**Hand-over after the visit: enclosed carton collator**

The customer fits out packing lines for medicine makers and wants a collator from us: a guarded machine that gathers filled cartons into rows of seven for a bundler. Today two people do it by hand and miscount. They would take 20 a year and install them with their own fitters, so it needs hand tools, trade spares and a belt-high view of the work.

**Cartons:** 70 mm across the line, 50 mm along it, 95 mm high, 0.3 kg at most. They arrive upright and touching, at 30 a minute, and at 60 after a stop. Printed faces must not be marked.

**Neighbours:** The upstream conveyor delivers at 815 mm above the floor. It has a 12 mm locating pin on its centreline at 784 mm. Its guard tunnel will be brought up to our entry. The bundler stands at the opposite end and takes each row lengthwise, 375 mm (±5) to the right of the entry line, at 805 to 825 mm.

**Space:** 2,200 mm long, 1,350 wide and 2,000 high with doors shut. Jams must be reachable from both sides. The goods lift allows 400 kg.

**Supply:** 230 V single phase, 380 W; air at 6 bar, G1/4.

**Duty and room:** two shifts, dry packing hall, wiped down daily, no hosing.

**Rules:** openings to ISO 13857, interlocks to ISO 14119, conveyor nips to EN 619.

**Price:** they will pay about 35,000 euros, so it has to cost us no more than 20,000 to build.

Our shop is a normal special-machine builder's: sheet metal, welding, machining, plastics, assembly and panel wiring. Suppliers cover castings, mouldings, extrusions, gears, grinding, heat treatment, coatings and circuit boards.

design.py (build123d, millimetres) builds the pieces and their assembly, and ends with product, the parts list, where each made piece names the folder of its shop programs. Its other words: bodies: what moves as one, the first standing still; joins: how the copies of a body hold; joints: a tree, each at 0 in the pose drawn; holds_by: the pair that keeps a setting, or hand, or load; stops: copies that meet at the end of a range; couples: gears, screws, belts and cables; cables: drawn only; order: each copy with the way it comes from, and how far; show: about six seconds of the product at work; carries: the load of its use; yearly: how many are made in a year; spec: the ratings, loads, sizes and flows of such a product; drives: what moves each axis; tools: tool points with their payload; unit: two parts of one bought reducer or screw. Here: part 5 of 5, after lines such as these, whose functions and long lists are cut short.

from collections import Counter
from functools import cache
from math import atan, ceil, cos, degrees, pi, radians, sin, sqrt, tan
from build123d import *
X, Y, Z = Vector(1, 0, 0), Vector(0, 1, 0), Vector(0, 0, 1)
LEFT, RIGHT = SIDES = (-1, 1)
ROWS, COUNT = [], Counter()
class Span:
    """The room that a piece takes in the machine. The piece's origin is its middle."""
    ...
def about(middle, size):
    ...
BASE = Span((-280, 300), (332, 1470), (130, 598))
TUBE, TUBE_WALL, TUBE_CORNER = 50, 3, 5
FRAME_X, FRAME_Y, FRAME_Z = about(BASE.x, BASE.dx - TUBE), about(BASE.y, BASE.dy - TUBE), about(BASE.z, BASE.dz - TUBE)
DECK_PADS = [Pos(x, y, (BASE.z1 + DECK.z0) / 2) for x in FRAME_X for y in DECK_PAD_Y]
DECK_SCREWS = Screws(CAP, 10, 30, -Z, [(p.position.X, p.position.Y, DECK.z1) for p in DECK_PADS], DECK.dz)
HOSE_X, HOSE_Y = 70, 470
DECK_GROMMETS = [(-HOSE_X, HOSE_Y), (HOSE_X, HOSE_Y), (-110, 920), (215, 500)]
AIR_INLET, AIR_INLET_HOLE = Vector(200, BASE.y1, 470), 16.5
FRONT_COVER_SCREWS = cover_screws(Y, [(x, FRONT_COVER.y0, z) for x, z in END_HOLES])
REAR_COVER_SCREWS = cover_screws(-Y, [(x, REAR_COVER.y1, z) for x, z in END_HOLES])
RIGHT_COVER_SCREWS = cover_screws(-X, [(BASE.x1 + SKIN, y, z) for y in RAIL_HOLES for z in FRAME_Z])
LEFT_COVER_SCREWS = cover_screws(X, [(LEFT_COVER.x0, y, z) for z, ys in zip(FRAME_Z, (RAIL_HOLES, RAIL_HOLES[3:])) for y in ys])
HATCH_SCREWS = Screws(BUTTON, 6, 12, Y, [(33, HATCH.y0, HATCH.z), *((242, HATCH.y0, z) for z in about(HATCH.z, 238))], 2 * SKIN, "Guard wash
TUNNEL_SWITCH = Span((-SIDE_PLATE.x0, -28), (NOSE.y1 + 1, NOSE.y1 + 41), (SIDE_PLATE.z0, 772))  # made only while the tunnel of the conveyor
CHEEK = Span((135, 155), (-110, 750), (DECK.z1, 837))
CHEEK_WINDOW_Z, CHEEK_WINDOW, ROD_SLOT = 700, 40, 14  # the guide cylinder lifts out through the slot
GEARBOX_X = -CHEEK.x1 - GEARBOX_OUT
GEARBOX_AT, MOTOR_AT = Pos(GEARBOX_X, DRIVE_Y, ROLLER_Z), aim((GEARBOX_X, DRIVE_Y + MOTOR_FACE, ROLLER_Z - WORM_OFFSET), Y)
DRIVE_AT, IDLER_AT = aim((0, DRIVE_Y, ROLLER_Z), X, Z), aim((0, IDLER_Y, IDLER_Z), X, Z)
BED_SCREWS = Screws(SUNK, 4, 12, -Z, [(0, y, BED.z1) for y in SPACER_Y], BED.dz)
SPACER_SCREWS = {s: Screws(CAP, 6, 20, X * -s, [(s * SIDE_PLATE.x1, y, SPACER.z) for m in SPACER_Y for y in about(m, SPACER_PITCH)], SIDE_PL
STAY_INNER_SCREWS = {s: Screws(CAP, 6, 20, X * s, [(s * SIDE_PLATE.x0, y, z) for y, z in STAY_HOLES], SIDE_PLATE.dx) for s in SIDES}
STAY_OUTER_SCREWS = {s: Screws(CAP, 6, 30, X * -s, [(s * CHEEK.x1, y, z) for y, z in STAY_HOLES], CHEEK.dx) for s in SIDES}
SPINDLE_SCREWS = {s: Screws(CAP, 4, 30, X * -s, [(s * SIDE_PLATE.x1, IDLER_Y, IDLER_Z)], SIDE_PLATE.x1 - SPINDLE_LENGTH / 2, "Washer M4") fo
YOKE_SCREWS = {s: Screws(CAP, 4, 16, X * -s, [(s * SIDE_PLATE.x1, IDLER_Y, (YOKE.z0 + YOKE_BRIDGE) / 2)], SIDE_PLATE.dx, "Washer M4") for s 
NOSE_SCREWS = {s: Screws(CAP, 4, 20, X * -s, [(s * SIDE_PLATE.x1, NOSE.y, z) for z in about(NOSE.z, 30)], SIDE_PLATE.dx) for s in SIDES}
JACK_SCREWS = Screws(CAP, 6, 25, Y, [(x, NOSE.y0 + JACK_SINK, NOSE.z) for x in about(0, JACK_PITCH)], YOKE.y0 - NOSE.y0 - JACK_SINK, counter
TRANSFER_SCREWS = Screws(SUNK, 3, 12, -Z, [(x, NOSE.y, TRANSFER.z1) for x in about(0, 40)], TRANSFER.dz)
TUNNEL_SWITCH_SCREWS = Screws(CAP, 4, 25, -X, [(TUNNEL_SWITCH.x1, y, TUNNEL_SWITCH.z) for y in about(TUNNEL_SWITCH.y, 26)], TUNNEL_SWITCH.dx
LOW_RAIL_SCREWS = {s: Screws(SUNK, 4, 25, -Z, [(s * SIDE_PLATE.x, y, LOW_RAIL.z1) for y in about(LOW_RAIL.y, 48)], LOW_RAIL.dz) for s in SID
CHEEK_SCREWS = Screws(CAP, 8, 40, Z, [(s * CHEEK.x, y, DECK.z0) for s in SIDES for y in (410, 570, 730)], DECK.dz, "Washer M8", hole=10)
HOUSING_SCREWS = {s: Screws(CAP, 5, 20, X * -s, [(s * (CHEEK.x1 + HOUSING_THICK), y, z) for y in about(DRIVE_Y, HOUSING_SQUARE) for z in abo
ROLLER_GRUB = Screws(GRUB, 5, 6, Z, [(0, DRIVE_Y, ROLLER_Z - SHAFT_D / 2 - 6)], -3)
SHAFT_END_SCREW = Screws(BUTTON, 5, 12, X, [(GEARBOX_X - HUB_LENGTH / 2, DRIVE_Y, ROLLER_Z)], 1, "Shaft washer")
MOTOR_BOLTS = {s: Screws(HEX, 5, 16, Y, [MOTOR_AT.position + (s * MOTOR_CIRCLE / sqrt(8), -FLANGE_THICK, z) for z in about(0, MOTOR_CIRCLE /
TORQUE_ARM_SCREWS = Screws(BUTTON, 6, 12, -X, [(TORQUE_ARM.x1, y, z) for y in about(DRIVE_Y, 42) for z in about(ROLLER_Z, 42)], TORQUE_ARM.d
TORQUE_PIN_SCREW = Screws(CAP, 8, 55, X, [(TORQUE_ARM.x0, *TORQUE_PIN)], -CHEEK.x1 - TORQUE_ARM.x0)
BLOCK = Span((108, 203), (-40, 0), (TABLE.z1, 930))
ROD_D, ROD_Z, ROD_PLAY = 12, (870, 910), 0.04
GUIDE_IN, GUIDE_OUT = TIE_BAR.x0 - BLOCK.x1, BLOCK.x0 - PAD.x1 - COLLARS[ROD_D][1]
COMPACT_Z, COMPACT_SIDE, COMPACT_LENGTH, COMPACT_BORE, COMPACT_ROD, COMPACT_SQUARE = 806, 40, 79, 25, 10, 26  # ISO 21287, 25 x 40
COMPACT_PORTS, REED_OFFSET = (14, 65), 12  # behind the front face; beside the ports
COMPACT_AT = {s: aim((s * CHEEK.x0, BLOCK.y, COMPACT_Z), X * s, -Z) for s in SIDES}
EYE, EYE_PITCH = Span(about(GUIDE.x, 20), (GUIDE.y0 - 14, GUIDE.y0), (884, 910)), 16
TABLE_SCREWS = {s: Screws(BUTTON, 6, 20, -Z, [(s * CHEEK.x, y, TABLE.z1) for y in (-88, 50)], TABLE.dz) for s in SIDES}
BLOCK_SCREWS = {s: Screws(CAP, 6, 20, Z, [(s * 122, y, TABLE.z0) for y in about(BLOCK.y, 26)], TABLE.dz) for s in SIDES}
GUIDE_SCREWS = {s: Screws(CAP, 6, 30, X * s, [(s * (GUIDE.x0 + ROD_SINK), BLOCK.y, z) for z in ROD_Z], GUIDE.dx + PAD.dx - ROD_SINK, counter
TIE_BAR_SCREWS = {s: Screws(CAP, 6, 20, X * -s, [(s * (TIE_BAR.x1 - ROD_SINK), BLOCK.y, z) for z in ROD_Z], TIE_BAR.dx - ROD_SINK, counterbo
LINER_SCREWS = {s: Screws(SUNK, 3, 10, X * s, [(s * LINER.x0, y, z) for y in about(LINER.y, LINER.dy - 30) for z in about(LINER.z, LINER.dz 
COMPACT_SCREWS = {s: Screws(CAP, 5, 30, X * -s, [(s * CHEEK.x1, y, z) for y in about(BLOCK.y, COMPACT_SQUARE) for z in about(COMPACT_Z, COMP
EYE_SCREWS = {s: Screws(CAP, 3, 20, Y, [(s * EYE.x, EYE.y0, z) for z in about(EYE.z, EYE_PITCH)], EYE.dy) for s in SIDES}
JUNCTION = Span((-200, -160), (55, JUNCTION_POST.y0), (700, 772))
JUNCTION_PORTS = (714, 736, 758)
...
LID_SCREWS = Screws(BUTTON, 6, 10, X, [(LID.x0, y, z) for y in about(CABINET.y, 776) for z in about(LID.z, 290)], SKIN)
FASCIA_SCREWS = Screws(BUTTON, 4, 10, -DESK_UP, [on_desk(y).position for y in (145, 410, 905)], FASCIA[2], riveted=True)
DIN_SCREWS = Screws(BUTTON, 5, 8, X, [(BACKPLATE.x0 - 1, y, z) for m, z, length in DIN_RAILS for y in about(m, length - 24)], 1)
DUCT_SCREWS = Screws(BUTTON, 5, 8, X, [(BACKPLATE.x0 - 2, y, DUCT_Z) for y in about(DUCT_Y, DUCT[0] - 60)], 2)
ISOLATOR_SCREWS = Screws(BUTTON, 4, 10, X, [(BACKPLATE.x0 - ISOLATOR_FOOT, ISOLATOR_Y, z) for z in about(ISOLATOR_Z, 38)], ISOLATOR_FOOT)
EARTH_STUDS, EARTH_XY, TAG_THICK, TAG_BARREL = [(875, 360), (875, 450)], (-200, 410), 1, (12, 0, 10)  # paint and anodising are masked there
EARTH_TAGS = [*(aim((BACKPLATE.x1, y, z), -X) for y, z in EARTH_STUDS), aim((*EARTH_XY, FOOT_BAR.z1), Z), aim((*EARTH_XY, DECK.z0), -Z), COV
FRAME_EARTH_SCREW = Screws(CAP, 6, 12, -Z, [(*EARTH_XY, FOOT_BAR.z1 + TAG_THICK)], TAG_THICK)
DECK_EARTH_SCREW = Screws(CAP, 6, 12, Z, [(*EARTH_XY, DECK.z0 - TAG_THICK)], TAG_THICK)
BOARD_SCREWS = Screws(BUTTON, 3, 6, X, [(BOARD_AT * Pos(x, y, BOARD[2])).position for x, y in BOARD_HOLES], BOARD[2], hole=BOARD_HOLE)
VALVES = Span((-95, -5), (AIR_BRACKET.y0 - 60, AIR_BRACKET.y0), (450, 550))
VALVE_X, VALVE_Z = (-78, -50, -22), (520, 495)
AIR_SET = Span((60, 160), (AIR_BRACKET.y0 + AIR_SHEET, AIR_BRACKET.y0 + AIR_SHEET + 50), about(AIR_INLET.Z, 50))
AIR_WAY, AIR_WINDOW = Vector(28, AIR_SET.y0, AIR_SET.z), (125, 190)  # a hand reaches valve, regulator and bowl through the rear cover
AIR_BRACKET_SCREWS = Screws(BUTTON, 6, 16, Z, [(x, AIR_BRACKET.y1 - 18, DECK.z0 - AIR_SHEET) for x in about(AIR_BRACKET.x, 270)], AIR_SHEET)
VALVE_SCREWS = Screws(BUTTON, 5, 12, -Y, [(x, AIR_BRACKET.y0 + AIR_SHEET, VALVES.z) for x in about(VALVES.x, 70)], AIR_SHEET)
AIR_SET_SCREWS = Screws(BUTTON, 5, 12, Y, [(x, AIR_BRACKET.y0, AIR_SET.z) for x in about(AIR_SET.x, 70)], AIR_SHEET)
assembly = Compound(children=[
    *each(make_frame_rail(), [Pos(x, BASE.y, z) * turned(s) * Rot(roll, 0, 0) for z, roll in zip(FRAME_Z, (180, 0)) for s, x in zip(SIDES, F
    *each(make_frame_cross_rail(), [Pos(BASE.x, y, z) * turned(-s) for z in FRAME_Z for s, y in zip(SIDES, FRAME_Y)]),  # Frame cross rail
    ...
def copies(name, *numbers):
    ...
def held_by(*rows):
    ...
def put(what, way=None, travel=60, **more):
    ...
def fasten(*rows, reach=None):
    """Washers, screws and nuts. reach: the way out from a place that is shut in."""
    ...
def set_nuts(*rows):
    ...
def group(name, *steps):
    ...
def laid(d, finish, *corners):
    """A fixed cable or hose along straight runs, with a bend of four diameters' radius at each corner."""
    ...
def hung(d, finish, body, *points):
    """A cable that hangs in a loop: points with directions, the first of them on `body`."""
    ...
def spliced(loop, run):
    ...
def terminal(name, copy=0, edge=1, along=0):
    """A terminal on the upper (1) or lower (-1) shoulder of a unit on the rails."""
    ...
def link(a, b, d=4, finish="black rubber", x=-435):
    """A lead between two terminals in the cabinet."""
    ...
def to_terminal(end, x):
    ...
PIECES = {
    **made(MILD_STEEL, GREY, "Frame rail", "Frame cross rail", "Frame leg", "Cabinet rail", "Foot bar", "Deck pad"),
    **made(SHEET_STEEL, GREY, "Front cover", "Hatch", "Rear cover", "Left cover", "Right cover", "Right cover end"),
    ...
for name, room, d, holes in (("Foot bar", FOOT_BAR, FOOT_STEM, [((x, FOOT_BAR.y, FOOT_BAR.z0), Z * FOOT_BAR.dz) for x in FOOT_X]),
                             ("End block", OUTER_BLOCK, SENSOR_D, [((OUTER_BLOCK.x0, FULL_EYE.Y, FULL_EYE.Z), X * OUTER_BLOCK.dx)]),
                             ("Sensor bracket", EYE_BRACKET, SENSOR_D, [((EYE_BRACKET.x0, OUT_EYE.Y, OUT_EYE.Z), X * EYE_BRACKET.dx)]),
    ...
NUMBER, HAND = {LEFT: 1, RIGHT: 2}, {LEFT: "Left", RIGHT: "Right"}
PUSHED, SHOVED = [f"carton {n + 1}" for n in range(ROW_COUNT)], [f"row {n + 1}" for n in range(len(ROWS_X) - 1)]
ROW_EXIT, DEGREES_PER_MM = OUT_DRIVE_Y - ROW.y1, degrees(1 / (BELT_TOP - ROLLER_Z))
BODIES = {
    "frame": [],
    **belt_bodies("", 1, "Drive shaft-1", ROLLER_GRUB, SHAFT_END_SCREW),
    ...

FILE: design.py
for s, n in NUMBER.items():
    pair = (2 * n - 1, 2 * n)
    BODIES[f"{HAND[s].lower()} guide"] = [
        f"{HAND[s]} guide-1", *(f"{name}-{n}" for name in ("Guide liner", "Grip pad", "Guide pad", "Tie bar", "Guide piston", "Entry photocell")), *copies("Guide rod", *pair),
        *copies("Rod collar", *pair), *copies("Thin nut M8", *pair), *held_by(GUIDE_SCREWS[s], TIE_BAR_SCREWS[s], LINER_SCREWS[s], EYE_SCREWS[s])]
    BODIES[f"{HAND[s].lower()} door"] = [
        f"{HAND[s]} door-1", f"{HAND[s]} door stile-1", *copies("Hinge door leaf", *pair), f"Door handle-{n}", f"Door magnet-{n}", *held_by(HINGE_DOOR_SCREWS[s], HANDLE_SCREWS[s], KEY_SCREWS[s], STILE_SCREWS[s])]
    BODIES[f"{HAND[s].lower()} rear door"] = [
        f"{HAND[s]} rear door-1", f"{HAND[s]} rear door stile-1", *copies("Hinge door leaf", 2 * n + 3, 2 * n + 4), f"Door handle-{n + 2}", f"Door magnet-{n + 2}",
        *held_by(REAR_HINGE_DOOR_SCREWS[s], REAR_HANDLE_SCREWS[s], REAR_KEY_SCREWS[s], REAR_STILE_SCREWS[s])]

WELDS = [
    # base frame, MIG
    *((f"Frame cross rail-{c + level}", f"Frame rail-{r + level}") for level in (0, 2) for c in (1, 2) for r in (1, 2)),
    *((f"Frame leg-{leg}", f"Frame rail-{(leg + 1) // 2 + level}") for leg in (1, 2, 3, 4) for level in (0, 2)),
    *((f"Foot bar-{bar}", f"Frame rail-{r}") for bar in (1, 2) for r in (1, 2)),
    *(("Cabinet rail-1", leg) for leg in copies("Frame leg", 1, 2)),
    *((f"Deck pad-{pad + 1}", f"Frame rail-{3 + pad // 4}") for pad in range(len(DECK_PADS))),
    # sheet corners, TIG
    *((f"Right cover end-{n}", "Right cover-1") for n in (1, 2)),
    *((f"Cabinet {end} end-1", other) for end in ("near", "far") for other in ("Cabinet shell-1", "Cabinet front-1", "Desk-1")),
    ("Cabinet front-1", "Cabinet shell-1"), ("Desk-1", "Cabinet shell-1"),
    # guard frame, TIG
    *((rail, f"{HAND[s]} {end} post-1") for s, n in NUMBER.items() for rail in (f"Top rail-{n}", f"{HAND[s]} bottom rail-1") for end in ("front", "rear")),
    *((other, f"{hand} {end} post-1") for hand in HAND.values() for other, end in (("End rail-1", "front"), ("End rail-2", "rear"), ("Rear bearer-1", "rear"))),
    ("Crossbar-1", "Left front post-1"), ("Step post-1", "Crossbar-1"), ("Step rail-1", "Step post-1"), ("Step rail-1", "Right front post-1"),
    ("Right bearer-1", "Right bottom rail-1"), ("Riser-1", "Left bottom rail-1"), ("Riser-1", "Left bearer-1"),
    *((f"{HAND[s]} door post-1", rail) for s, n in NUMBER.items() for rail in (f"Top rail-{n}", f"{HAND[s]} bottom rail-1")), ("Corner plate-1", "Left bottom rail-1"),
    *((f"Bearer bar-{n}", f"{which} bearer-1") for n, which in enumerate(("Left", "Rear", "Right", "Rear"), 1)),
]

PRESSED = [
    *((f"Idler bearing outer ring-{n}", f"Idler-{(n + 1) // 2}") for n in (1, 2, 3, 4)),
    *((c, "Drive shaft-1") for c in copies("Drive bearing inner ring", 1, 2)), *((c, "Outfeed shaft-1") for c in copies("Drive bearing inner ring", 3, 4)),
    *((f"Guide bush-{k + 1}", f"Guide block-{k // 4 + 1}") for k in range(8)), *((c, "Carriage-1") for c in copies("Ball bushing", 1, 2, 3, 4)),
    *((c, "Deck-1") for c in copies("Dowel", 1, 2)),  # m6 in H7, tapped in and shut in by two blind holes
    *((c, "Front cover-1") for c in copies("Clinch nut", 1, 2, 3)), *((c, "Cabinet front-1") for c in copies("Clinch nut", 4, 5, 6, 7)),
    *((c, "Cabinet shell-1") for c in copies("Backplate stud", 1, 2, 3, 4) + copies("Earth stud", 1, 2)),  # self-clinching: the sheet flows under their flush heads
    ("Earth stud-3", "Cabinet cover-1"),
    # grommets and plugs hold by soft ribs, which are drawn pressed flat
    *((c, "Deck-1") for c in copies("Deck grommet", 1, 2, 3, 4) + ["Small grommet-5"]), *((c, "Head plate-1") for c in copies("Small grommet", 1, 2, 3, 4)),
    *((c, "Cabinet shell-1") for c in copies("Sheet grommet", 1, 2)), ("Sheet grommet-3", "Air bracket-1"), *((c, "Cabinet near end-1") for c in copies("Blind grommet", 1, 2, 3)),
    ("Tube plug-1", "Crossbar-1"), ("Tube plug-2", "Left front post-1"), ("Tube plug-3", "Right front post-1"),
    *((f"Bearer plug-{2 * k + n}", f"{which} bearer-1") for k, which in enumerate(("Left", "Right", "Rear")) for n in (1, 2)),
]
RAIL_COPIES = ("DIN rail-1", "DIN rail-2", "Short DIN rail-1")
ON_RAILS = [(f"{name}-{k + 1}", RAIL_COPIES[unit[0]]) for name, units in GEAR.items() for k, unit in enumerate(units)]
THIN_WALLED = {
    **{f"Frame rail-{2 * j + i + 1}": Span(about(x, TUBE), (BASE.y0, BASE.y1), about(z, TUBE)) for j, z in enumerate(FRAME_Z) for i, x in enumerate(FRAME_X)},
    **{f"Frame cross rail-{2 * j + i + 1}": Span(FRAME_X, about(y, TUBE), about(z, TUBE)) for j, z in enumerate(FRAME_Z) for i, y in enumerate(FRAME_Y)},
    **{f"{HAND[s]} {name}-1": rooms[s] for s in SIDES for name, rooms in (("front post", FRONT_POST), ("rear post", REAR_POST), ("bottom rail", BOTTOM_RAIL), ("bearer", BEARER), ("door post", DOOR_POST))},
    **{f"Top rail-{n}": TOP_RAIL[s] for s, n in NUMBER.items()},
    "End rail-1": END_RAIL, "End rail-2": Span((END_RAIL.x0, END_RAIL.x1), REAR_Y, TOP_Z), "Crossbar-1": CROSSBAR, "Step post-1": STEP_POST, "Riser-1": RISER, "Rear bearer-1": REAR_BEARER, "Desk-1": DESK,
    "Cabinet rail-1": CABINET_RAIL,
}
RIVETED = [(nut, next(name for name, room in THIN_WALLED.items() if room.holds(seat + row.way * (row.grip + 1)))) for row in ROWS for nut, seat in zip(row.rivet_nuts, row.seats)]
# The screws of the guides, the pusher, the roller shafts and the gearmotors go in with medium threadlocker, which is listed as no join
JOINS = [
    *([a, b, "crimp"] for a, b in RIVETED),
    *([a, b, "weld"] for a, b in WELDS), *([a, b, "press"] for a, b in PRESSED), *([a, b, "snap"] for a, b in ON_RAILS),
    *([f"Rod collar-{n}", f"Guide rod-{n}", "clamp"] for n in (1, 2, 3, 4)), *([f"Shaft collar-{n}", f"Cross shaft-{n}", "clamp"] for n in (1, 2)), ["Shaft collar-3", "Sensor post-1", "clamp"],
    ["Circlip-1", "Bearing housing-1", "snap"], ["Circlip-2", "Bearing housing-4", "snap"],
    *([f"Roller lagging-{n}", f"Drive roller-{n}", "glue"] for n in (1, 2)), *([f"Grip pad-{n}", f"{HAND[s]} guide-1", "glue"] for s, n in NUMBER.items()), ["Keypad-1", "Fascia-1", "glue"],
    ["Hood top-1", "Hood left side-1", "glue"], ["Hood top-1", "Hood right side-1", "glue"],  # solvent cement
]


def conveyor_side(s, *more):
    n, out = NUMBER[s], X * s
    return group(f"side {n}", put(f"Side plate-{n}"), put([*copies("Stay", 2 * n - 1, 2 * n), f"Tie rod-{n}"], out), *fasten(STAY_INNER_SCREWS[s]), *more)


def drums(n, shaft, grub):
    ends = [step for s, k in zip(SIDES, (2 * n - 1, 2 * n)) for step in (put([f"Idler bearing inner ring-{k}", f"Idler bearing outer ring-{k}"], X * s), put(f"Spacer ring-{k}", X * s))]
    return [group(f"drive drum {n}", put(shaft), put(f"Roller key-{n}", Z), put(f"Drive roller-{n}", X, 220), *fasten(grub), put(f"Roller lagging-{n}", X, 220)),
            group(f"idler drum {n}", put(f"Idler-{n}"), put(f"Idler spindle-{n}", X, 90), *ends)]


def bearing_steps(k, s, row, circlip=None):
    """The bearing slides into its housing. A sleeve through the housing's lip presses the inner ring onto the journal, with the shaft's far end backed."""
    out = X * s
    inside = [put([f"Drive bearing inner ring-{k}", f"Drive bearing outer ring-{k}"], -out), *([put(circlip, -out)] if circlip else [])]
    return [group(f"bearing {k}", put(f"Bearing housing-{k}"), *inside), put(f"@bearing {k}", out, 160), *fasten(row)]


def gearmotor_steps(n, s, bolts, arm_screws, end_screw, pin_screw):
    motor, out = (MOTOR_AT, OUT_MOTOR_AT)[n - 1], X * s
    return [group(f"gearmotor {n}", put([f"Gearbox-{n}", f"Worm wheel-{n}", f"Worm-{n}"]), put([f"Motor stator-{n}", f"Motor rotor-{n}"], Plane(motor).z_dir),
                  *(step for side in SIDES for step in fasten(bolts[side], reach=X * (60 * side))), put(f"Torque arm-{n}", -out), *fasten(arm_screws)),
            put(f"Gearbox key-{n}", Z), put(f"@gearmotor {n}", out, 160), *fasten(end_screw), put(f"Torque spacer-{n}", Z * -s, 100), *fasten(pin_screw)]


def guide_steps(s):
    n, out = NUMBER[s], X * s
    pair = (2 * n - 1, 2 * n)
    return [
        put([f"Guide cylinder-{n}", f"Guide piston-{n}"], Z, 120), *fasten(COMPACT_SCREWS[s]),
        group(f"bracket {n}", put(f"Guide block-{n}"), put(copies("Guide bush", 4 * n - 3, 4 * n - 2), -out), put(copies("Guide bush", 4 * n - 1, 4 * n), out),
              put(f"Table-{n}", -Z), *fasten(BLOCK_SCREWS[s]), put(copies("Guide rod", *pair), -out, 160), put(copies("Rod collar", *pair), -out), put(f"Guide pad-{n}", -out),
              put(f"{HAND[s]} guide-1", -out), *fasten(GUIDE_SCREWS[s]), put(f"Guide liner-{n}", -out), *fasten(LINER_SCREWS[s]), put(f"Grip pad-{n}", -out),
              put(f"Entry photocell-{n}", -Y), *fasten(EYE_SCREWS[s])),
        put(f"@bracket {n}", Z, 200), *fasten(TABLE_SCREWS[s]), put(f"Thin nut M8-{pair[0]}", out), put(f"Tie bar-{n}", out), *fasten(TIE_BAR_SCREWS[s]), put(f"Thin nut M8-{pair[1]}", out),
    ]


def door_steps(s, n, door, way, switch_rows, post_rows, *door_rows):
    out = X * s
    hinges = [put([f"Hinge door leaf-{k}", f"Hinge post leaf-{k}"], out) for k in (2 * n - 1, 2 * n)]
    return [
        put(f"Door switch-{n}", way), *fasten(switch_rows[s]),
        group(f"door {n}", put(f"{HAND[s]} {door}-1"), *hinges, put([f"Door handle-{n}", f"{HAND[s]} {door} stile-1"], out), put(f"Door magnet-{n}", -out),
              *fasten(*(rows[s] for rows in door_rows))),
        put(f"@door {n}", out, 120), *fasten(post_rows[s]),
    ]


def wall_steps(s):
    return [
        *door_steps(s, NUMBER[s], "door", -Y, SWITCH_SCREWS, HINGE_POST_SCREWS, HINGE_DOOR_SCREWS, HANDLE_SCREWS, STILE_SCREWS, KEY_SCREWS),
        *door_steps(s, NUMBER[s] + 2, "rear door", Y, REAR_SWITCH_SCREWS, REAR_HINGE_POST_SCREWS, REAR_HINGE_DOOR_SCREWS, REAR_HANDLE_SCREWS, REAR_STILE_SCREWS, REAR_KEY_SCREWS),
    ]


ORDER = [
    put("Frame rail-1"), put(copies("Frame cross rail", 1, 2), X), put("Frame rail-2", X), put(copies("Foot bar", 1, 2), -Z), put(copies("Frame leg", 1, 2, 3, 4), Z),
    put(copies("Frame rail", 3, 4), Z), put(copies("Frame cross rail", 3, 4), Z), put(copies("Deck pad", *range(1, 9)), Z), put("Cabinet rail-1", -X),
    *set_nuts(FRONT_COVER_SCREWS, REAR_COVER_SCREWS, LEFT_COVER_SCREWS, RIGHT_COVER_SCREWS, CABINET_SCREWS), put("Earth tag-3", Z), *fasten(FRAME_EARTH_SCREW),
    *(step for n in (1, 2, 3, 4) for step in (group(f"foot {n}", put(f"Levelling foot-{n}"), put(f"Foot nut-{n}", Z, 80)), put(f"@foot {n}", -Z))),
    group("air", put("Air bracket-1"), put("Valve block-1", -Y), put(["Air set-1", "Sheet grommet-3"], Y), *fasten(VALVE_SCREWS, AIR_SET_SCREWS)),
    group("deck", put("Deck-1"), put(copies("Dowel", 1, 2), Z), put(copies("Deck grommet", 1, 2, 3, 4), Z), put(["Slide post-1", *copies("Table post", 1, 2), "Column-1", "Cable pipe-1"], Z),
          put([*copies("Outfeed bracket", 1, 2), *copies("Cleat", 1, 2, 3)], Z), *fasten(POST_SCREWS, COLUMN_SCREWS, PIPE_FOOT_SCREWS, OUT_BRACKET_SCREWS, CLEAT_FOOT_SCREWS),
          put("@air", -Z), put(["Earth tag-4", "Small grommet-5"], -Z), *fasten(AIR_BRACKET_SCREWS, DECK_EARTH_SCREW)),
    put("@deck", Z, 260), *fasten(DECK_SCREWS),

    *drums(1, "Drive shaft-1", ROLLER_GRUB), group("bed", put("Slider bed-1"), put(copies("Bed spacer", 1, 2, 3, 4), -Z), *fasten(BED_SCREWS)),
    conveyor_side(LEFT, put("Tunnel switch-1", X), *fasten(TUNNEL_SWITCH_SCREWS)), conveyor_side(RIGHT),
    group("cheek 1", put("Cheek-1"), put("Junction post-1", -X), *fasten(JUNCTION_POST_SCREWS), put("Junction box-1", -Y, 30), *fasten(JUNCTION_SCREWS)),
    group("cheek 2", put("Cheek-2"), put("Cable clip-1", X), *fasten(CLIP_SCREW)),
    group("conveyor", put("@side 1"), put("@bed", X), *fasten(SPACER_SCREWS[LEFT]), put("@drive drum 1", X, 340), put("@idler drum 1", X, 100), put("Belt-1", X, 220),
          put("@side 2", X, 140), *fasten(SPACER_SCREWS[RIGHT]), put("Yoke-1", -Y), *fasten(*SPINDLE_SCREWS.values(), *YOKE_SCREWS.values()), put("Nose block-1", -Y), *fasten(*NOSE_SCREWS.values(), JACK_SCREWS),
          put("Transfer plate-1", Z), *fasten(TRANSFER_SCREWS), put(copies("Low rail", 1, 2), Z), *fasten(*LOW_RAIL_SCREWS.values()),
          *(step for s, n in NUMBER.items() for step in (put(f"@cheek {n}", X * s, 240), *fasten(STAY_OUTER_SCREWS[s]))),
          *bearing_steps(1, LEFT, HOUSING_SCREWS[LEFT], "Circlip-1"), *bearing_steps(2, RIGHT, HOUSING_SCREWS[RIGHT])),
    put("@conveyor", Z, 800), *fasten(CHEEK_SCREWS, reach=Z * -300),
    *gearmotor_steps(1, LEFT, MOTOR_BOLTS, TORQUE_ARM_SCREWS, SHAFT_END_SCREW, TORQUE_PIN_SCREW), *guide_steps(LEFT), *guide_steps(RIGHT),

    # The carriage spaces the shafts and the shafts line up their four blocks, before these are screwed to the plate
    group("carriage", put("Carriage-1"), put(copies("Ball bushing", 1, 2), -X), put(copies("Ball bushing", 3, 4), X), put(["Drive lug-1", "Striker-1"], -Z), *fasten(LUG_SCREWS),
          put(copies("Cross shaft", 1, 2), -X, 320), put(copies("Shaft collar", 1, 2), -X), put(["End block-1", "Shaft support-3"], -X), put(copies("Shaft support", 1, 2), X)),
    group("slide", put("Slide plate-1"), put(["Cylinder bracket-1", *copies("Absorber bracket", 1, 2)], -Z), put("Sensor post-1", Z), *fasten(RAM_BRACKET_SCREWS, DAMPER_BRACKET_SCREWS, SENSOR_POST_SCREW),
          *(step for s, n in NUMBER.items() for step in (put(f"Shock absorber-{n}", X * s), put(f"Lock nut M12-{n}", X * s))),
          put(["Pusher cylinder-1", "Pusher piston-1"], -X, 180), put("Nose nut-1", X), put("Thin nut M8-5", X), put("Rod coupling-1", X),
          put("@carriage", path=[[30, 0, 0], [0, 0, 160]]), *fasten(OUTER_BLOCK_SCREWS, INNER_BLOCK_SCREWS, CROSS_GRUBS), put("Thin nut M8-6", X),
          put("Barrel photocell-1", -X), put("Lock nut M12-3", X, 30)),
    put("@slide", Z, 700), *fasten(SLIDE_SCREWS),
    group("pusher head", put("Pusher cover-1"), put("Pusher face-1", X), *fasten(PUSHER_FACE_SCREWS), put("Fence-1", Z, 90), *fasten(FENCE_SCREWS, PUSHER_TOP_SCREWS)),
    put("@pusher head", Z, 250), *fasten(PUSHER_COVER_SCREWS), put(copies("Cover post", 1, 2, 3), Z, 300), *fasten(COVER_POST_SCREWS), put("Drive cover-1", Z), *fasten(DRIVE_COVER_SCREWS),
    group("row sensor", put("Sensor clamp-1"), put("Barrel photocell-2", -X), put("Lock nut M12-4", X), put("Star knob-1", Y)),
    put("@row sensor", Z, 560), put("Shaft collar-3", Z, 480),

    group("backplate", put("Backplate-1"), put([*RAIL_COPIES, "Wiring duct-1", "Isolator-1"], -X), *fasten(DIN_SCREWS, DUCT_SCREWS, ISOLATOR_SCREWS), put(copies("Board pillar", 1, 2, 3, 4), -X),
          put("Valve board-1", -X), *fasten(BOARD_SCREWS), put([unit for unit, _ in ON_RAILS], -X)),
    group("fascia", put("Fascia-1"), put(["Emergency stop-1", *copies("Red button", 1, 2), *copies("Green button", 1, 2, 3), "Keypad-1"], DESK_UP), put(copies("Ring nut", *range(1, 7)), -DESK_UP)),
    group("cabinet front", put("Cabinet front-1"), put(copies("Clinch nut", 4, 5, 6, 7), X)),
    group("cabinet", put("Cabinet shell-1"), put([*copies("Backplate stud", 1, 2, 3, 4), *copies("Earth stud", 1, 2)], X), put("@cabinet front", -X), put("Desk-1", Z, 90), put("Cabinet near end-1", -Y), put("Cabinet far end-1", Y),
          *set_nuts(FASCIA_SCREWS), put(copies("Blind grommet", 1, 2, 3), -Y), put(copies("Earth nut", 1, 2), -X, 240), put(copies("Earth tag", 1, 2), -X, 240), put(copies("Earth nut", 3, 4), -X, 240),
          put(copies("Sheet grommet", 1, 2), X), put(copies("Cable gland", 1, 2, 3, 4, 5), Z), put(copies("Gland nut", 1, 2, 3, 4, 5), path=[[0, 0, -40], [0, 30, 0], [-260, 0, 0]]),
          put("Cable gland-6", Y), put("Gland nut-6", -Y), put(copies("Backplate nut", 1, 2, 3, 4), -X, 240), put(copies("Cover pillar", 1, 2, 3, 4), -X)),
    put("@cabinet", -X, 200), *fasten(CLEAT_SCREWS, CABINET_SCREWS, reach=X * -260), put("@backplate", -X, 260), put(copies("Backplate nut", 5, 6, 7, 8), -X, 240), put("@fascia", DESK_UP), *fasten(FASCIA_SCREWS),
    group("cabinet cover", put("Cabinet cover-1"), put(["Earth stud-3", "Isolator handle-1"], -X), put(["Ring nut-7", "Earth nut-5"], X), put("Earth tag-5", X), put("Earth nut-6", X)),
    put("@cabinet cover", -X, 90), *fasten(LID_SCREWS),

    group("guard frame", put("Rear bearer-1"), put(["Left rear post-1", "Right rear post-1"], Z), put("End rail-2", Z),
          put(["Left bottom rail-1", "Right bottom rail-1"], -Y), put(copies("Top rail", 1, 2), -Y), put(["Left front post-1", "Right front post-1"], -Y),
          put(["End rail-1", "Crossbar-1", "Step rail-1"], -Y), put("Step post-1", -Y), put(["Riser-1", "Right bearer-1"], -Z), put("Left bearer-1", -Z),
          put([*copies("Bearer bar", 1, 2, 3, 4), "Corner plate-1"], -Z), put("Left door post-1", -X), put("Right door post-1", X),
          *set_nuts(FRONT_PANE_SCREWS, STEP_PANE_SCREWS, STEP_POST_SCREW, REAR_PANE_SCREWS, ROOF_SCREWS, SILL_SCREWS, LEFT_FLOOR_SCREWS, RIGHT_FLOOR_SCREWS, RAIL_CLIP_SCREW),
          *set_nuts(*(rows[s] for rows in (HINGE_POST_SCREWS, REAR_HINGE_POST_SCREWS, SWITCH_SCREWS, REAR_SWITCH_SCREWS, HOOD_POST_SCREWS) for s in SIDES)),
          put(["Tube plug-1", *copies("Bearer plug", 2, 4, 6)], X), put(copies("Bearer plug", 1, 3, 5), -X), put(copies("Tube plug", 2, 3), -Z), put("Sill-1", -X),
          put("Cable clip-2", Z), *fasten(SILL_SCREWS, STEP_POST_SCREW, RAIL_CLIP_SCREW)),
    put("@guard frame", Z, 800), *fasten(BEARER_SCREWS), put("Rear pane-1", Y), *fasten(REAR_PANE_SCREWS),

    *drums(2, "Outfeed shaft-1", OUT_ROLLER_GRUB), group("outfeed bed", put("Outfeed bed-1"), put(copies("Bed spacer", 5, 6, 7, 8), -Z), *fasten(OUT_BED_SCREWS)),
    group("outfeed", put("Outfeed side plate-1"), put("@outfeed bed", X), put(copies("Bed spacer", 9, 10, 11), X), *fasten(OUT_SPACER_SCREWS[LEFT]),
          put("@drive drum 2", path=[[0, 0, -6], [160, 0, 0]]), put("@idler drum 2", X, 100), put("Outfeed belt-1", X, 300), put("Outfeed side plate-2", X, 200), *fasten(OUT_SPACER_SCREWS[RIGHT]),
          put("Yoke-2", -Y), *fasten(*OUT_SPINDLE_SCREWS.values(), *OUT_YOKE_SCREWS.values()), put("Nose block-2", -Y), *fasten(*OUT_NOSE_SCREWS.values(), OUT_JACK_SCREWS),
          *bearing_steps(4, RIGHT, OUT_HOUSING_SCREWS[RIGHT], "Circlip-2"), *bearing_steps(3, LEFT, OUT_HOUSING_SCREWS[LEFT]),
          put(["Outfeed left rail-1", "Outfeed right rail-1"], Z), *fasten(*OUT_RAIL_SCREWS.values()), put("Outfeed tunnel-1", Z), put("Nip cover-1", -Z), *fasten(*TUNNEL_SCREWS.values(), NIP_COVER_SCREWS)),
    put("@outfeed", Y, 1400), *gearmotor_steps(2, RIGHT, OUT_MOTOR_BOLTS, OUT_TORQUE_ARM_SCREWS, OUT_SHAFT_END_SCREW, OUT_TORQUE_PIN_SCREW),
    put("Sensor bracket-1", X), *fasten(EYE_BRACKET_SCREWS), put("Barrel photocell-3", X), put("Lock nut M12-5", X),
    group("dead plate", put("Dead plate-1"), put(["End stop-1", "Front rail-1"], Z), *fasten(END_STOP_SCREWS, FRONT_RAIL_SCREWS)),
    put("@dead plate", Z, 250), *fasten(DEAD_PLATE_SCREWS, OUT_FOOT_SCREWS),  # the dead plate sets the outfeed, which floats on its brackets until then

    group("arm", put("Plate arm-1"), put("Stack plate-1", Y), *fasten(BACK_PLATE_SCREWS)), put("@arm", Y, 40), *fasten(ARM_SCREWS),
    put("Head block-1", Z, 90), *fasten(HEAD_BLOCK_SCREWS),
    group("head", put("Head plate-1"), put(copies("Small grommet", 1, 2, 3, 4), Z), put(["Terminal box-1", "Work lamp-1"], -Z), *fasten(BOX_SCREWS, LAMP_SCREWS)), put("@head", Z, 600), *fasten(HEAD_SCREWS, PIPE_HEAD_SCREWS),

    group("hood", put("Hood tray-1"), put("Hood strip-2", Z), *fasten(STRIP_SCREWS[-1]), put("Hood left side-1", -X), put("Hood right side-1", X), *fasten(*TRAY_SCREWS.values()),
          put("Hood top-1", Z), put("Hood strip-1", -Y), *fasten(STRIP_SCREWS[1]), put("Hood front-1", -Y), *fasten(HOOD_FRONT_SCREWS)),
    put("@hood", -Y, 400), *fasten(*HOOD_POST_SCREWS.values()), put("Front pane-1", Z, 600), put("Step pane-1", -Y), *fasten(FRONT_PANE_SCREWS, STEP_PANE_SCREWS),
    put("Front floor-1", path=[[0, 0, -60], [0, -620, 0]]), put("Left floor-1", -X, 300),
    put(["Right front floor-1", "Right rear floor-1"], X, 320), *fasten(FRONT_FLOOR_SCREWS, LEFT_FLOOR_SCREWS, RIGHT_FLOOR_SCREWS, DECK_EDGE_SCREWS),
    *(put(carton, Z, 150) for carton in (*copies("Carton", *range(1, ROW_COUNT + 2)), *copies("Carton row", *range(1, len(ROWS_X) + 1)))),
    *wall_steps(LEFT), *wall_steps(RIGHT), put("Roof-1", Z), *fasten(ROOF_SCREWS),
    group("front cover", put("Front cover-1"), put(copies("Clinch nut", 1, 2, 3), Y), put("Hatch-1", -Y), *fasten(HATCH_SCREWS)), put("@front cover", -Y), *fasten(FRONT_COVER_SCREWS),
    group("rear cover", put("Rear cover-1"), put(["Air inlet-1", "Cable gland-7"], Y), put(copies("Gland nut", 7, 8), -Y)), put("@rear cover", Y), *fasten(REAR_COVER_SCREWS),
    group("right cover", put("Right cover-1"), put("Right cover end-1", -Y), put("Right cover end-2", Y)), put("@right cover", X), *fasten(RIGHT_COVER_SCREWS),
    put("Left cover-1", -X, 4), *fasten(LEFT_COVER_SCREWS), put("Mains plug-1", Y),
]

# Supply rails
#   230 V 50 Hz, 6 A: mains cord, isolator, then breaker 1, contactors 1 and 2 and the two inverters (1.7 A each); breaker 2 and the power supply.
#   Earth: the cord's core has stud 1 of the cabinet to itself; stud 2 feeds the terminal row (inverters, motors, supply), the cover, the base frame and the deck, to which the guard is bolted.
#   24 V DC, 5 A from the power supply (1.8 A used): PLC, safety relay, valve board, sensors and lamp.
#   Air, 6 bar: inlet, air set with dump valve and soft start, valve block, cylinders.
# Loads and inputs
#   Lane motor and outfeed motor (0.6 A, 1.5 A starting): an inverter each, by the cables through the deck and the rear cover. They have no brake and no encoder.
#   Three valves and the soft start (0.1 A each): PLC outputs through the valve board, by the two valve cables; the safety relay feeds the board.
#   Emergency stop, the four door switches (each rear one in series with the front one) and the tunnel switch, two channels each: safety relay, which drops both contactors and both channels of the dump valve.
#   The relay comes back only on the last green button (monitored reset), and only if the contactors' mirror contacts and the dump valve's two position switches show that all had dropped.
#   It reports to the PLC, which waits for the air set's pressure switch after the soft start. The other buttons and the keypad: PLC. Work lamp (0.25 A): terminal row, cable pipe, terminal box.
EARTH, HOSE, SIGNAL, POWER, LOOP = "#7fae2a plastic", "#2f6fc0 plastic", "dark grey rubber", "black rubber", "#9a9a90 rubber"
SIGNAL_WAY, MOTOR_WAY = CABINET_WAYS
VALVE_PORT_Y, GUIDE_PORT_Z, RAM_PORT_Y = VALVES.y0 - 14, COMPACT_Z - COMPACT_SIDE / 2 - 16, CARRIAGE.y + RAM_BORE / 2 + 21
ISOLATOR_FACE, TAGS = on_backplate(ISOLATOR_Y, ISOLATOR_Z, ISOLATOR_DEPTH).position, [(tag * Pos(TAG_BARREL)).position for tag in EARTH_TAGS]
CLIP_EYE, RAIL_CLIP_EYE = ((clip * Pos(CLIP_REACH, 0, CLIP_CABLE / 2 + CLIP_WALL)).position for clip in (CLIP_AT, RAIL_CLIP_AT))
SWITCH_ENDS = {s: Vector(x, DOOR_POST[s].y0 - 10, HANDLE_Z - DOOR_SWITCH[1] / 2) for s, x in SWITCH_X.items()}
OUT_MOTOR_BOX = (OUT_MOTOR_AT * Pos(78, 0, 120)).position


def row_terminal(k, edge=1):
    return terminal("Terminal row", edge=edge, along=12 * k - 66)


def from_gland(k, z, x, end):
    """Corners from a gland in the cabinet's top to a terminal."""
    return (GLAND_X, GLAND_Y[k], z), (x, GLAND_Y[k], z), *to_terminal(end, x)


def into_cabinet(dy, dz, start_x, x, end):
    """Corners from inside the base, through the signal grommet, to a terminal."""
    return (start_x, SIGNAL_WAY.Y + dy, SIGNAL_WAY.Z + dz), (x, SIGNAL_WAY.Y + dy, SIGNAL_WAY.Z + dz), *to_terminal(end, x)


def guide_hose(s, k):
    valve, rise, port, z = VALVE_X[NUMBER[s]], s * (HOSE_X + 5 - 10 * k), s * (CHEEK.x0 - COMPACT_PORTS[k]), VALVE_Z[k]
    return laid(6, HOSE, (valve, VALVE_PORT_Y, z), (valve, 760, z), (rise, 600, z - 50), (rise, HOSE_Y - 12, z - 50), (rise, HOSE_Y - 12, 675), (port, 300, 675), (port, BLOCK.y, 675), (port, BLOCK.y, GUIDE_PORT_Z))


def pusher_hose(k):
    y, port, z = HOSE_Y + 10 - 10 * k, RAM_BRACKET.x0 - RAM_PORTS[1 - k], VALVE_Z[k]
    tail = [(port, y, CHEEK_WINDOW_Z), (port + 15, 430, RAM_Z - 20), (port, 370, RAM_Z)] if k else [(-230, y, CHEEK_WINDOW_Z), (-280, y, RAM_Z), (port, y, RAM_Z)]
    return laid(6, HOSE, (VALVE_X[0], VALVE_PORT_Y, z), (VALVE_X[0], y, z), (VALVE_X[0], y, CHEEK_WINDOW_Z), *tail, (port, RAM_PORT_Y, RAM_Z))


def reed_lead(s, dy, x, k):
    """From a guide cylinder's switches, down through the deck, to the terminal row."""
    start, drop = (COMPACT_AT[s] * Pos(COMPACT_SIDE / 2 + 3, REED_OFFSET, -COMPACT_LENGTH / 2)).position, (s * (HOSE_X - 10), HOSE_Y + 10)
    return laid(4, SIGNAL, start, (start.X, start.Y, 690), (s * 48, 400, 690), (*drop, 690), (*drop, 574), (-130, 770 + dy, 574), *into_cabinet(10, dy, -200, x, row_terminal(k)))


def air_lead(k, dy, x, end):
    """From the air set's soft start, dump valve and pressure switch, through the bracket, into the cabinet."""
    y, z, way = AIR_SET.y + 10 * (k - 1), AIR_SET.z + 50, AIR_WAY + (7 * (k - 1), 0, 12)
    return laid(4, SIGNAL, (AIR_SET.x - 48, y, z), (way.X, y, z), (way.X, y, way.Z), way - Y * 80, (way.X, 1000, 545 + 6 * k), (-140, 960, 545 + 6 * k), *into_cabinet(dy, -10 + dy / 6, -190 - 8 * k, x, end))


def desk_lead(y, depth, end):
    below = on_desk(y, -depth - (on_desk(y, -depth).position.Z - 735) / DESK_UP.Z).position
    return laid(4, SIGNAL, on_desk(y, -depth).position, below, (below.X, y, 600), *to_terminal(end, below.X))


def rear_switch_lead(s):
    """From a rear door's switch, round the door post, to the front door's switch."""
    end = SWITCH_ENDS[s] - X * (7 * s)
    y, inside, low = 2 * DOOR_POST[s].y - end.Y, end.X - 40 * s, end.Z - 105
    return laid(4, SIGNAL, (end.X, y, end.Z), (end.X, y, low), (inside, y, low), (inside, end.Y, low), (end.X, end.Y, low), end)


def board_terminal(x, y):
    return (BOARD_AT * Pos(x, y, BOARD[2])).position


CORD = laid(8, POWER, PLUG_AT.position, PLUG_AT.position - Y * 50, (MAINS_ENTRY.X, 1250, 4), (MAINS_ENTRY.X, 1020, 4), MAINS_ENTRY + Y * 90, MAINS_ENTRY - Y * 15)
CABLES = [
    spliced(CORD, laid(8, POWER, MAINS_ENTRY - Y * 30, MAINS_ENTRY - Y * 60, (-410, 800, 362), (-410, ISOLATOR_Y - 16, 362), *to_terminal(ISOLATOR_FACE - Y * 16, -410))),
    *(link(ISOLATOR_FACE + (0, 16, 14 * k - 7), terminal("Breaker", k), x=-390) for k in (0, 1)),
    spliced({**CORD, "d": 3, "finish": EARTH}, laid(3, EARTH, MAINS_ENTRY - Y * 25, MAINS_ENTRY - Y * 43, *to_terminal(TAGS[0], -380))),
    link(TAGS[1], row_terminal(11), 3, EARTH, -400), laid(3, EARTH, TAGS[2], TAGS[3]),
    laid(3, EARTH, TAGS[1], TAGS[1] - X * 25, MOTOR_WAY + (-42, 15, 0), MOTOR_WAY + (50, 15, 0), TAGS[2] + Z * 80, TAGS[2]),
    laid(3, EARTH, TAGS[4], TAGS[4] + X * 30, TAGS[4] + (30, 0, -105), TAGS[4] + (140, 0, -105), *to_terminal(TAGS[1], TAGS[4].X + 140)),  # with slack to take the cover off
    link(terminal("Breaker", 0, -1), terminal("Contactor", 0, -1), x=-400), link(terminal("Contactor", 0), terminal("Contactor", 1), x=-400),
    *(link(terminal("Contactor", 1, 1, 8 + 8 * k), terminal("Inverter", k), x=-438 - 6 * k) for k in (0, 1)), link(terminal("Breaker", 1, -1), terminal("Power supply"), x=-445),
    link(terminal("Power supply", 0, -1), row_terminal(10), finish=SIGNAL, x=-420), link(row_terminal(0, -1), terminal("PLC", 0, -1, 45), 6, SIGNAL, -392),
    link(row_terminal(1, -1), terminal("Safety relay", 0, -1, 8), finish=SIGNAL), link(terminal("Safety relay", 0, -1, 4), terminal("PLC", 0, -1, -55), 3, SIGNAL, -424),
    *(link(terminal("PLC", 0, 1, 60 - 6 * k), terminal("Inverter", k, -1, -22), finish=SIGNAL, x=-434) for k in (0, 1)),
    *(link(terminal("Safety relay", 0, 1, 8 - 4 * k), terminal("Contactor", k, -1, -12), 4, SIGNAL, -420 - 5 * k) for k in (0, 1)),  # coil and mirror contact
    link(terminal("PLC", 0, -1, 20), board_terminal(BOARD_CHANNELS[1], -BOARD_TERMINAL_Y), finish=SIGNAL, x=-442), link(terminal("Safety relay", 0, -1, 0), board_terminal(BOARD_SUPPLY, -BOARD_TERMINAL_Y), finish=SIGNAL, x=-450),
    laid(8, POWER, (GEARBOX_X + 78, DECK_GROMMETS[2][1], MOTOR_AT.position.Z), (*DECK_GROMMETS[2], MOTOR_AT.position.Z), (*DECK_GROMMETS[2], MOTOR_WAY.Z), (-180, MOTOR_WAY.Y, MOTOR_WAY.Z),
         (-464, MOTOR_WAY.Y, MOTOR_WAY.Z), *to_terminal(terminal("Inverter", 0, -1, 22), -464)),
    laid(8, POWER, OUT_MOTOR_BOX, (OUT_GLAND.X, OUT_MOTOR_BOX.Y, OUT_MOTOR_BOX.Z), (OUT_GLAND.X, OUT_MOTOR_BOX.Y, OUT_GLAND.Z), OUT_GLAND + Y * 25, OUT_GLAND - Y * 25, (OUT_GLAND.X, 1200, OUT_GLAND.Z),
         (-60, MOTOR_WAY.Y - 12, MOTOR_WAY.Z - 8), (-476, MOTOR_WAY.Y - 12, MOTOR_WAY.Z - 8), *to_terminal(terminal("Inverter", 1, -1, 22), -476)),
    laid(5, SIGNAL, (VALVES.x, VALVES.y, VALVES.z0), (VALVES.x, VALVES.y, 380), (-150, 980, 380), *into_cabinet(10, -10, -170, -350, board_terminal(BOARD_CHANNELS[1], BOARD_TERMINAL_Y))),
    air_lead(0, 0, -360, board_terminal(BOARD_CHANNELS[3], BOARD_TERMINAL_Y)), air_lead(1, -10, -470, terminal("Safety relay", 0, -1, -4)), air_lead(2, 18, -436, row_terminal(8)),
    reed_lead(LEFT, 10, -452, 3), reed_lead(RIGHT, 0, -456, 4),
    laid(5, SIGNAL, OUT_EYE + X * SENSOR_LENGTH, OUT_EYE + X * 100, (OUT_EYE.X + 100, OUT_EYE.Y, 714), (300, 492, 714), (215, 492, 714), (215, 492, 535), (-120, 750, 535), *into_cabinet(18, 0, -175, -460, row_terminal(5))),
    laid(4, SIGNAL, (TUNNEL_SWITCH.x, TUNNEL_SWITCH.y1, TUNNEL_SWITCH.z), (TUNNEL_SWITCH.x, -170, TUNNEL_SWITCH.z), (TUNNEL_SWITCH.x, -100, 720), (TUNNEL_SWITCH.x, 400, 720), (14 - HOSE_X, HOSE_Y, 720),
         (14 - HOSE_X, HOSE_Y, 585), (-140, 740, 585), *into_cabinet(-10, 10, -210, -478, terminal("Safety relay", 0, 1, -5))),
    laid(5, SIGNAL, (BOX_ENTRIES[1], TERMINAL_BOX.y, TERMINAL_BOX.z1), (BOX_ENTRIES[1], TERMINAL_BOX.y, 1415), (PIPE.x, PIPE.y, 1415), (PIPE.x, PIPE.y, 560), (-120, SIGNAL_WAY.Y, 560),
         *into_cabinet(0, 10, -200, -440, row_terminal(9))),
    laid(5, SIGNAL, (BOX_ENTRIES[0], TERMINAL_BOX.y, TERMINAL_BOX.z1), (BOX_ENTRIES[0], TERMINAL_BOX.y, 1410), (LAMP_ROOT.X, LAMP_ROOT.Y, 1410), LAMP_ROOT),
    spliced(hung(8, LOOP, "left guide", ((-EYE.x, EYE.y, EYE.z0 - 6), (-0.15, -0.35, -1)), ((-92, -153, 836), (-0.7, 0.1, -1)), ((-180, -105, 783), (-1, 1.1, -0.45)), ((-256, 62, 790), (-0.3, 1, 0.8)), ((-270, 112, 806), (-0.6, 0.7, -0.3))),
            laid(8, LOOP, (-310, 140, 783), (GLAND_X, GLAND_Y[0], 765), *from_gland(0, 600, -460, terminal("PLC", 0, 1, -43)))),
    spliced(hung(8, LOOP, "right guide", ((EYE.x, EYE.y, EYE.z0 - 6), (0.1, -0.45, -1)), ((150, -155, 728), (0.5, 0.5, -0.7)), ((176, -92, 728), (0.1, 0.8, 0.6)), ((178, -20, 768), (0, 1, 0))),
            laid(8, LOOP, CLIP_EYE - Y * 20, CLIP_EYE + Y * 40, (195, 330, CHEEK_WINDOW_Z), (195, HOSE_Y, CHEEK_WINDOW_Z), (HOSE_X + 8, HOSE_Y, CHEEK_WINDOW_Z), (HOSE_X + 8, HOSE_Y, 560), (-120, 790, 560),
                 *into_cabinet(0, 0, -190, -446, terminal("PLC", 0, 1, 43)))),
    spliced(hung(4, LOOP, "frame", ((RAM_BRACKET.x0 - RAM_LENGTH + 35, CARRIAGE.y - 19, RAM_Z), (0, -1, 0)), ((-362, 150, 780), (0.4, -1, 0)), ((-318, 100, 790), (1, -0.5, -0.2)), ((-302, 80, 752), (-0.2, -0.3, -1)),
                 ((-346, 60, 713), (-1, -0.1, 0)), ((-371, 55, 740), (0.1, 0, 1)), ((-320, 70, 795), (1, 0, 0))), laid(4, LOOP, (-235, JUNCTION.y, JUNCTION_PORTS[2]), (JUNCTION.x0 - 12, JUNCTION.y, JUNCTION_PORTS[2]))),
    laid(4, LOOP, (RAM_BRACKET.x0 - 35, CARRIAGE.y - 15, RAM_Z - 4), (RAM_BRACKET.x0 - 35, CARRIAGE.y - 15, JUNCTION_PORTS[1]), (-260, JUNCTION.y, JUNCTION_PORTS[1]), (JUNCTION.x0 - 12, JUNCTION.y, JUNCTION_PORTS[1])),
    laid(5, SIGNAL, (JUNCTION.x0 - 12, JUNCTION.y, JUNCTION_PORTS[0]), (-245, JUNCTION.y, JUNCTION_PORTS[0]), (-245, GLAND_Y[1], 762), (GLAND_X, GLAND_Y[1], 762), *from_gland(1, 560, -452, row_terminal(1))),
    laid(5, SIGNAL, FULL_EYE + (6 - SENSOR_LENGTH, 0, -5), (FULL_EYE.X + 6 - SENSOR_LENGTH, FULL_EYE.Y, 760), (GLAND_X, GLAND_Y[2], 760), *from_gland(2, 676, -440, row_terminal(2))),
    spliced(hung(5, SIGNAL, "row sensor", (ROW_EYE - X * SENSOR_LENGTH, (-1, 0, 0)), ((-390, 520, 852), (0, 1, -0.1)), ((-390, 630, 815), (0.2, 0.5, -1))), laid(5, SIGNAL, (-370, 645, 765), (GLAND_X, GLAND_Y[3], 760), *from_gland(3, 600, -428, row_terminal(7)))),
    laid(7, SIGNAL, SWITCH_ENDS[LEFT], (SWITCH_X[LEFT], SWITCH_ENDS[LEFT].Y, 880), (GLAND_X, SWITCH_ENDS[LEFT].Y, 880), (GLAND_X, GLAND_Y[4], 880), *from_gland(4, 600, -466, terminal("Safety relay", 0, 1, -8))),
    laid(7, SIGNAL, SWITCH_ENDS[RIGHT], (SWITCH_X[RIGHT], SWITCH_ENDS[RIGHT].Y, RAIL_CLIP_EYE.Z), (SWITCH_X[RIGHT], 640, RAIL_CLIP_EYE.Z), (525, 600, RAIL_CLIP_EYE.Z), (450, 560, 714), (300, 508, 714), (215, 508, 714),
         (215, 508, 545), (-135, 770, 545), *into_cabinet(-10, 0, -190, -484, terminal("Safety relay", 0, -1, -8))),
    *(rear_switch_lead(s) for s in SIDES),
    desk_lead(STOP_Y, 40, terminal("Safety relay", 0, 1, -2)), desk_lead(KEYPAD_Y, 12, terminal("PLC", 0, 1, -55)),
    *(desk_lead(y, 40, terminal("PLC", 0, 1, 15 * k - 30)) for k, y in enumerate(RED_Y + GREEN_Y[:-1])), desk_lead(GREEN_Y[-1], 40, terminal("Safety relay", 0, 1, 1)),
    laid(6, HOSE, AIR_INLET - Y * 14, (AIR_INLET.X, AIR_SET.y, AIR_SET.z), (AIR_SET.x1, AIR_SET.y, AIR_SET.z)),
    laid(6, HOSE, (AIR_SET.x0, AIR_SET.y + 8, AIR_SET.z), (AIR_WAY.X, AIR_SET.y + 8, AIR_SET.z), (AIR_WAY.X, VALVES.y1 - 22, AIR_SET.z), (VALVES.x1, VALVES.y1 - 22, AIR_SET.z)),
    *(guide_hose(s, k) for s in SIDES for k in (0, 1)), pusher_hose(0), pusher_hose(1),
]


def carton_slide(name, at, axis, travel, after):
    return {"name": name, "type": "slide", "on": "frame", "moves": name, "at": list(at), "axis": list(axis), "range": [0, travel], "loose": True, "lifts_off": True, **({"after": after} if after else {})}


MOVED_ON, ROW_GAP = {"finished row": ROW_EXIT, **dict.fromkeys(SHOVED, CARTON.dx)}, CARTON_TRAVEL - CARTON.dx
product = {
    "name": "Enclosed pharmaceutical carton collator",
    "yearly": 20,
    "pieces": PIECES,
    "bodies": BODIES,
    "joins": JOINS,
    "joints": [
        *({"name": prefix + name, "type": "hinge", "on": "frame", "moves": prefix + body, "at": list(at.position), "axis": list(axis)}
          for prefix, drive, idler, motor in (("", DRIVE_AT, IDLER_AT, MOTOR_AT), ("outfeed ", OUT_DRIVE_AT, OUT_FRONT * IDLER_AT, OUT_MOTOR_AT))
          for name, body, at, axis in (("belt", "drive roller", drive, -X), ("idler", "idler", idler, -X), ("motor rotor", "motor rotor", motor, Plane(motor).z_dir))),
        *({"name": f"{HAND[s].lower()} guide", "type": "slide", "on": "frame", "moves": f"{HAND[s].lower()} guide", "at": [s * BLOCK.x, BLOCK.y, ROD_Z[0]], "axis": [-s, 0, 0],
           "range": [-GUIDE_OUT, GUIDE_IN]} for s in SIDES),
        {"name": "pusher", "type": "slide", "on": "frame", "moves": "pusher", "at": [CARRIAGE.x, CROSS_Y[0], CROSS_Z], "axis": [1, 0, 0], "range": [0, STROKE]},
        {"name": "sensor height", "type": "slide", "on": "frame", "moves": "row sensor", "at": [SENSOR_POST.x, SENSOR_POST.y, CLAMP.z], "axis": [0, 0, 1], "range": CLAMP_RANGE,
         "holds_by": ["Star knob-1", "Sensor post-1"]},
        *({"name": f"{HAND[s].lower()} {door}", "type": "hinge", "on": "frame", "moves": f"{HAND[s].lower()} {door}", "at": [WALL_X[s] + s * HINGE_OUT, y, HINGE_Z[0]], "axis": [0, 0, -s * turn],
           "range": [0, 90], "holds_by": "hand"} for s in SIDES for door, y, turn in (("door", HINGE_Y, 1), ("rear door", REAR_HINGE_Y, -1))),  # free when open; shut, the switch's magnet holds it with 30 N
        carton_slide("finished row", (OUT_X, ROW.y, ROW.z), Y, ROW_EXIT, {}),
        *(carton_slide(name, (x, ROW.y, ROW.z), X, CARTON.dx, {"finished row": ROW_EXIT, **dict.fromkeys(SHOVED[k + 1:], CARTON.dx)}) for k, (name, x) in enumerate(zip(SHOVED, ROWS_X))),
        *(carton_slide(name, (0, y, CARTON.z), X, CARTON_TRAVEL, MOVED_ON) for name, y in zip(PUSHED, CARTON_ROW)),
        carton_slide("next carton", CARTON.at.position, Y, ROW.dy, {**MOVED_ON, **dict.fromkeys(PUSHED, CARTON_TRAVEL)}),
    ],
    "stops": [
        *({"joint": f"{HAND[s].lower()} guide", "at": at, "between": [copy, f"Guide block-{n}"]} for s, n in NUMBER.items() for at, copy in ((GUIDE_IN, f"Tie bar-{n}"), (-GUIDE_OUT, f"Rod collar-{2 * n}"))),
        {"joint": "pusher", "at": 0, "between": ["Striker-1", "Shock absorber-1"]}, {"joint": "pusher", "at": STROKE, "between": ["Striker-1", "Shock absorber-2"]},
        {"joint": "sensor height", "at": CLAMP_RANGE[0], "between": ["Sensor clamp-1", "Slide plate-1"]}, {"joint": "sensor height", "at": CLAMP_RANGE[1], "between": ["Sensor clamp-1", "Shaft collar-3"]},
        *({"joint": f"{HAND[s].lower()} {door}", "at": 0, "between": [f"Door magnet-{n + k}", f"Door switch-{n + k}"]} for s, n in NUMBER.items() for door, k in (("door", 0), ("rear door", 2))),
        *({"joint": f"{HAND[s].lower()} {door}", "at": 90, "between": [f"Hinge door leaf-{2 * (n + k)}", f"Hinge post leaf-{2 * (n + k)}"]} for s, n in NUMBER.items() for door, k in (("door", 0), ("rear door", 2))),
    ],
    "couples": [
        *({"follows": f"{prefix}idler", "drive": f"{prefix}belt", "between": [f"Idler-{n}", f"Roller lagging-{n}"], "belt": belt} for prefix, n, belt in (("", 1, "Belt-1"), ("outfeed ", 2, "Outfeed belt-1"))),
        *({"follows": f"{prefix}motor rotor", "drive": f"{prefix}belt", "ratio": ratio, "between": [f"Worm-{n}", f"Worm wheel-{n}"], "unit": True} for prefix, n, ratio in (("", 1, 10), ("outfeed ", 2, -10))),
    ],
    "drives": [
        *({"joint": joint, "by": [f"Motor stator-{n}", f"Motor rotor-{n}"], "rated": 4, "peak": 8, "speed": 840} for n, joint in enumerate(("belt", "outfeed belt"), 1)),  # 140 rpm, 18 m/min
        *({"joint": f"{HAND[s].lower()} guide", "by": [f"Guide cylinder-{n}", f"Guide piston-{n}"], "rated": 247, "peak": 247, "speed": 200} for s, n in NUMBER.items()),  # at 6 bar
        {"joint": "pusher", "by": ["Pusher cylinder-1", "Pusher piston-1"], "rated": 188, "peak": 188, "speed": 400},
    ],
    "tools": [{"on": "Pusher face-1", "at": [PUSHER_FACE.x1, PUSHER_FACE.y, PUSHER_FACE.z], "payload_kg": 10.5}],
    "carries": [{"on": ["Slider bed-1"], "newtons": 45}, {"on": ["Dead plate-1"], "newtons": 90}, {"on": ["Outfeed bed-1"], "newtons": 83}],
    "cables": CABLES,
    "order": ORDER,
    "show": [
        {"move": {"outfeed belt": round(ROW_EXIT * DEGREES_PER_MM), "finished row": ROW_EXIT}, "seconds": 3.6, "steady": True},
        {"move": {"left guide": GUIDE_IN, "right guide": GUIDE_IN}, "seconds": 0.4},
        {"move": {"pusher": STROKE - CARTON_TRAVEL}, "seconds": 0.1, "steady": True},
        {"move": {"pusher": STROKE - CARTON.dx, **dict.fromkeys(PUSHED, ROW_GAP)}, "seconds": 0.2, "steady": True},
        {"move": {"pusher": STROKE, **dict.fromkeys(PUSHED, CARTON_TRAVEL), **dict.fromkeys(SHOVED, CARTON.dx)}, "seconds": 0.6, "steady": True},
        {"move": {"pusher": 0}, "seconds": 0.6},
        {"move": {"left guide": -GUIDE_OUT, "right guide": -GUIDE_OUT}, "seconds": 0.4},
        {"move": {"belt": round(ROW.dy * DEGREES_PER_MM), "next carton": ROW.dy}, "seconds": 1.3, "steady": True},
    ],
    "spec": {"grams": 344000, "volts": 230, "watts": 380,
             "mates": [["Air inlet-1", "G1/4"]], "flows": [{"of": "air", "bar": 6, "in": list(AIR_INLET + Y * 12), "out": list(AIR_INLET - Y * 12), "bore": 4}]},  # past the inlet the air runs in hoses and bought units
}
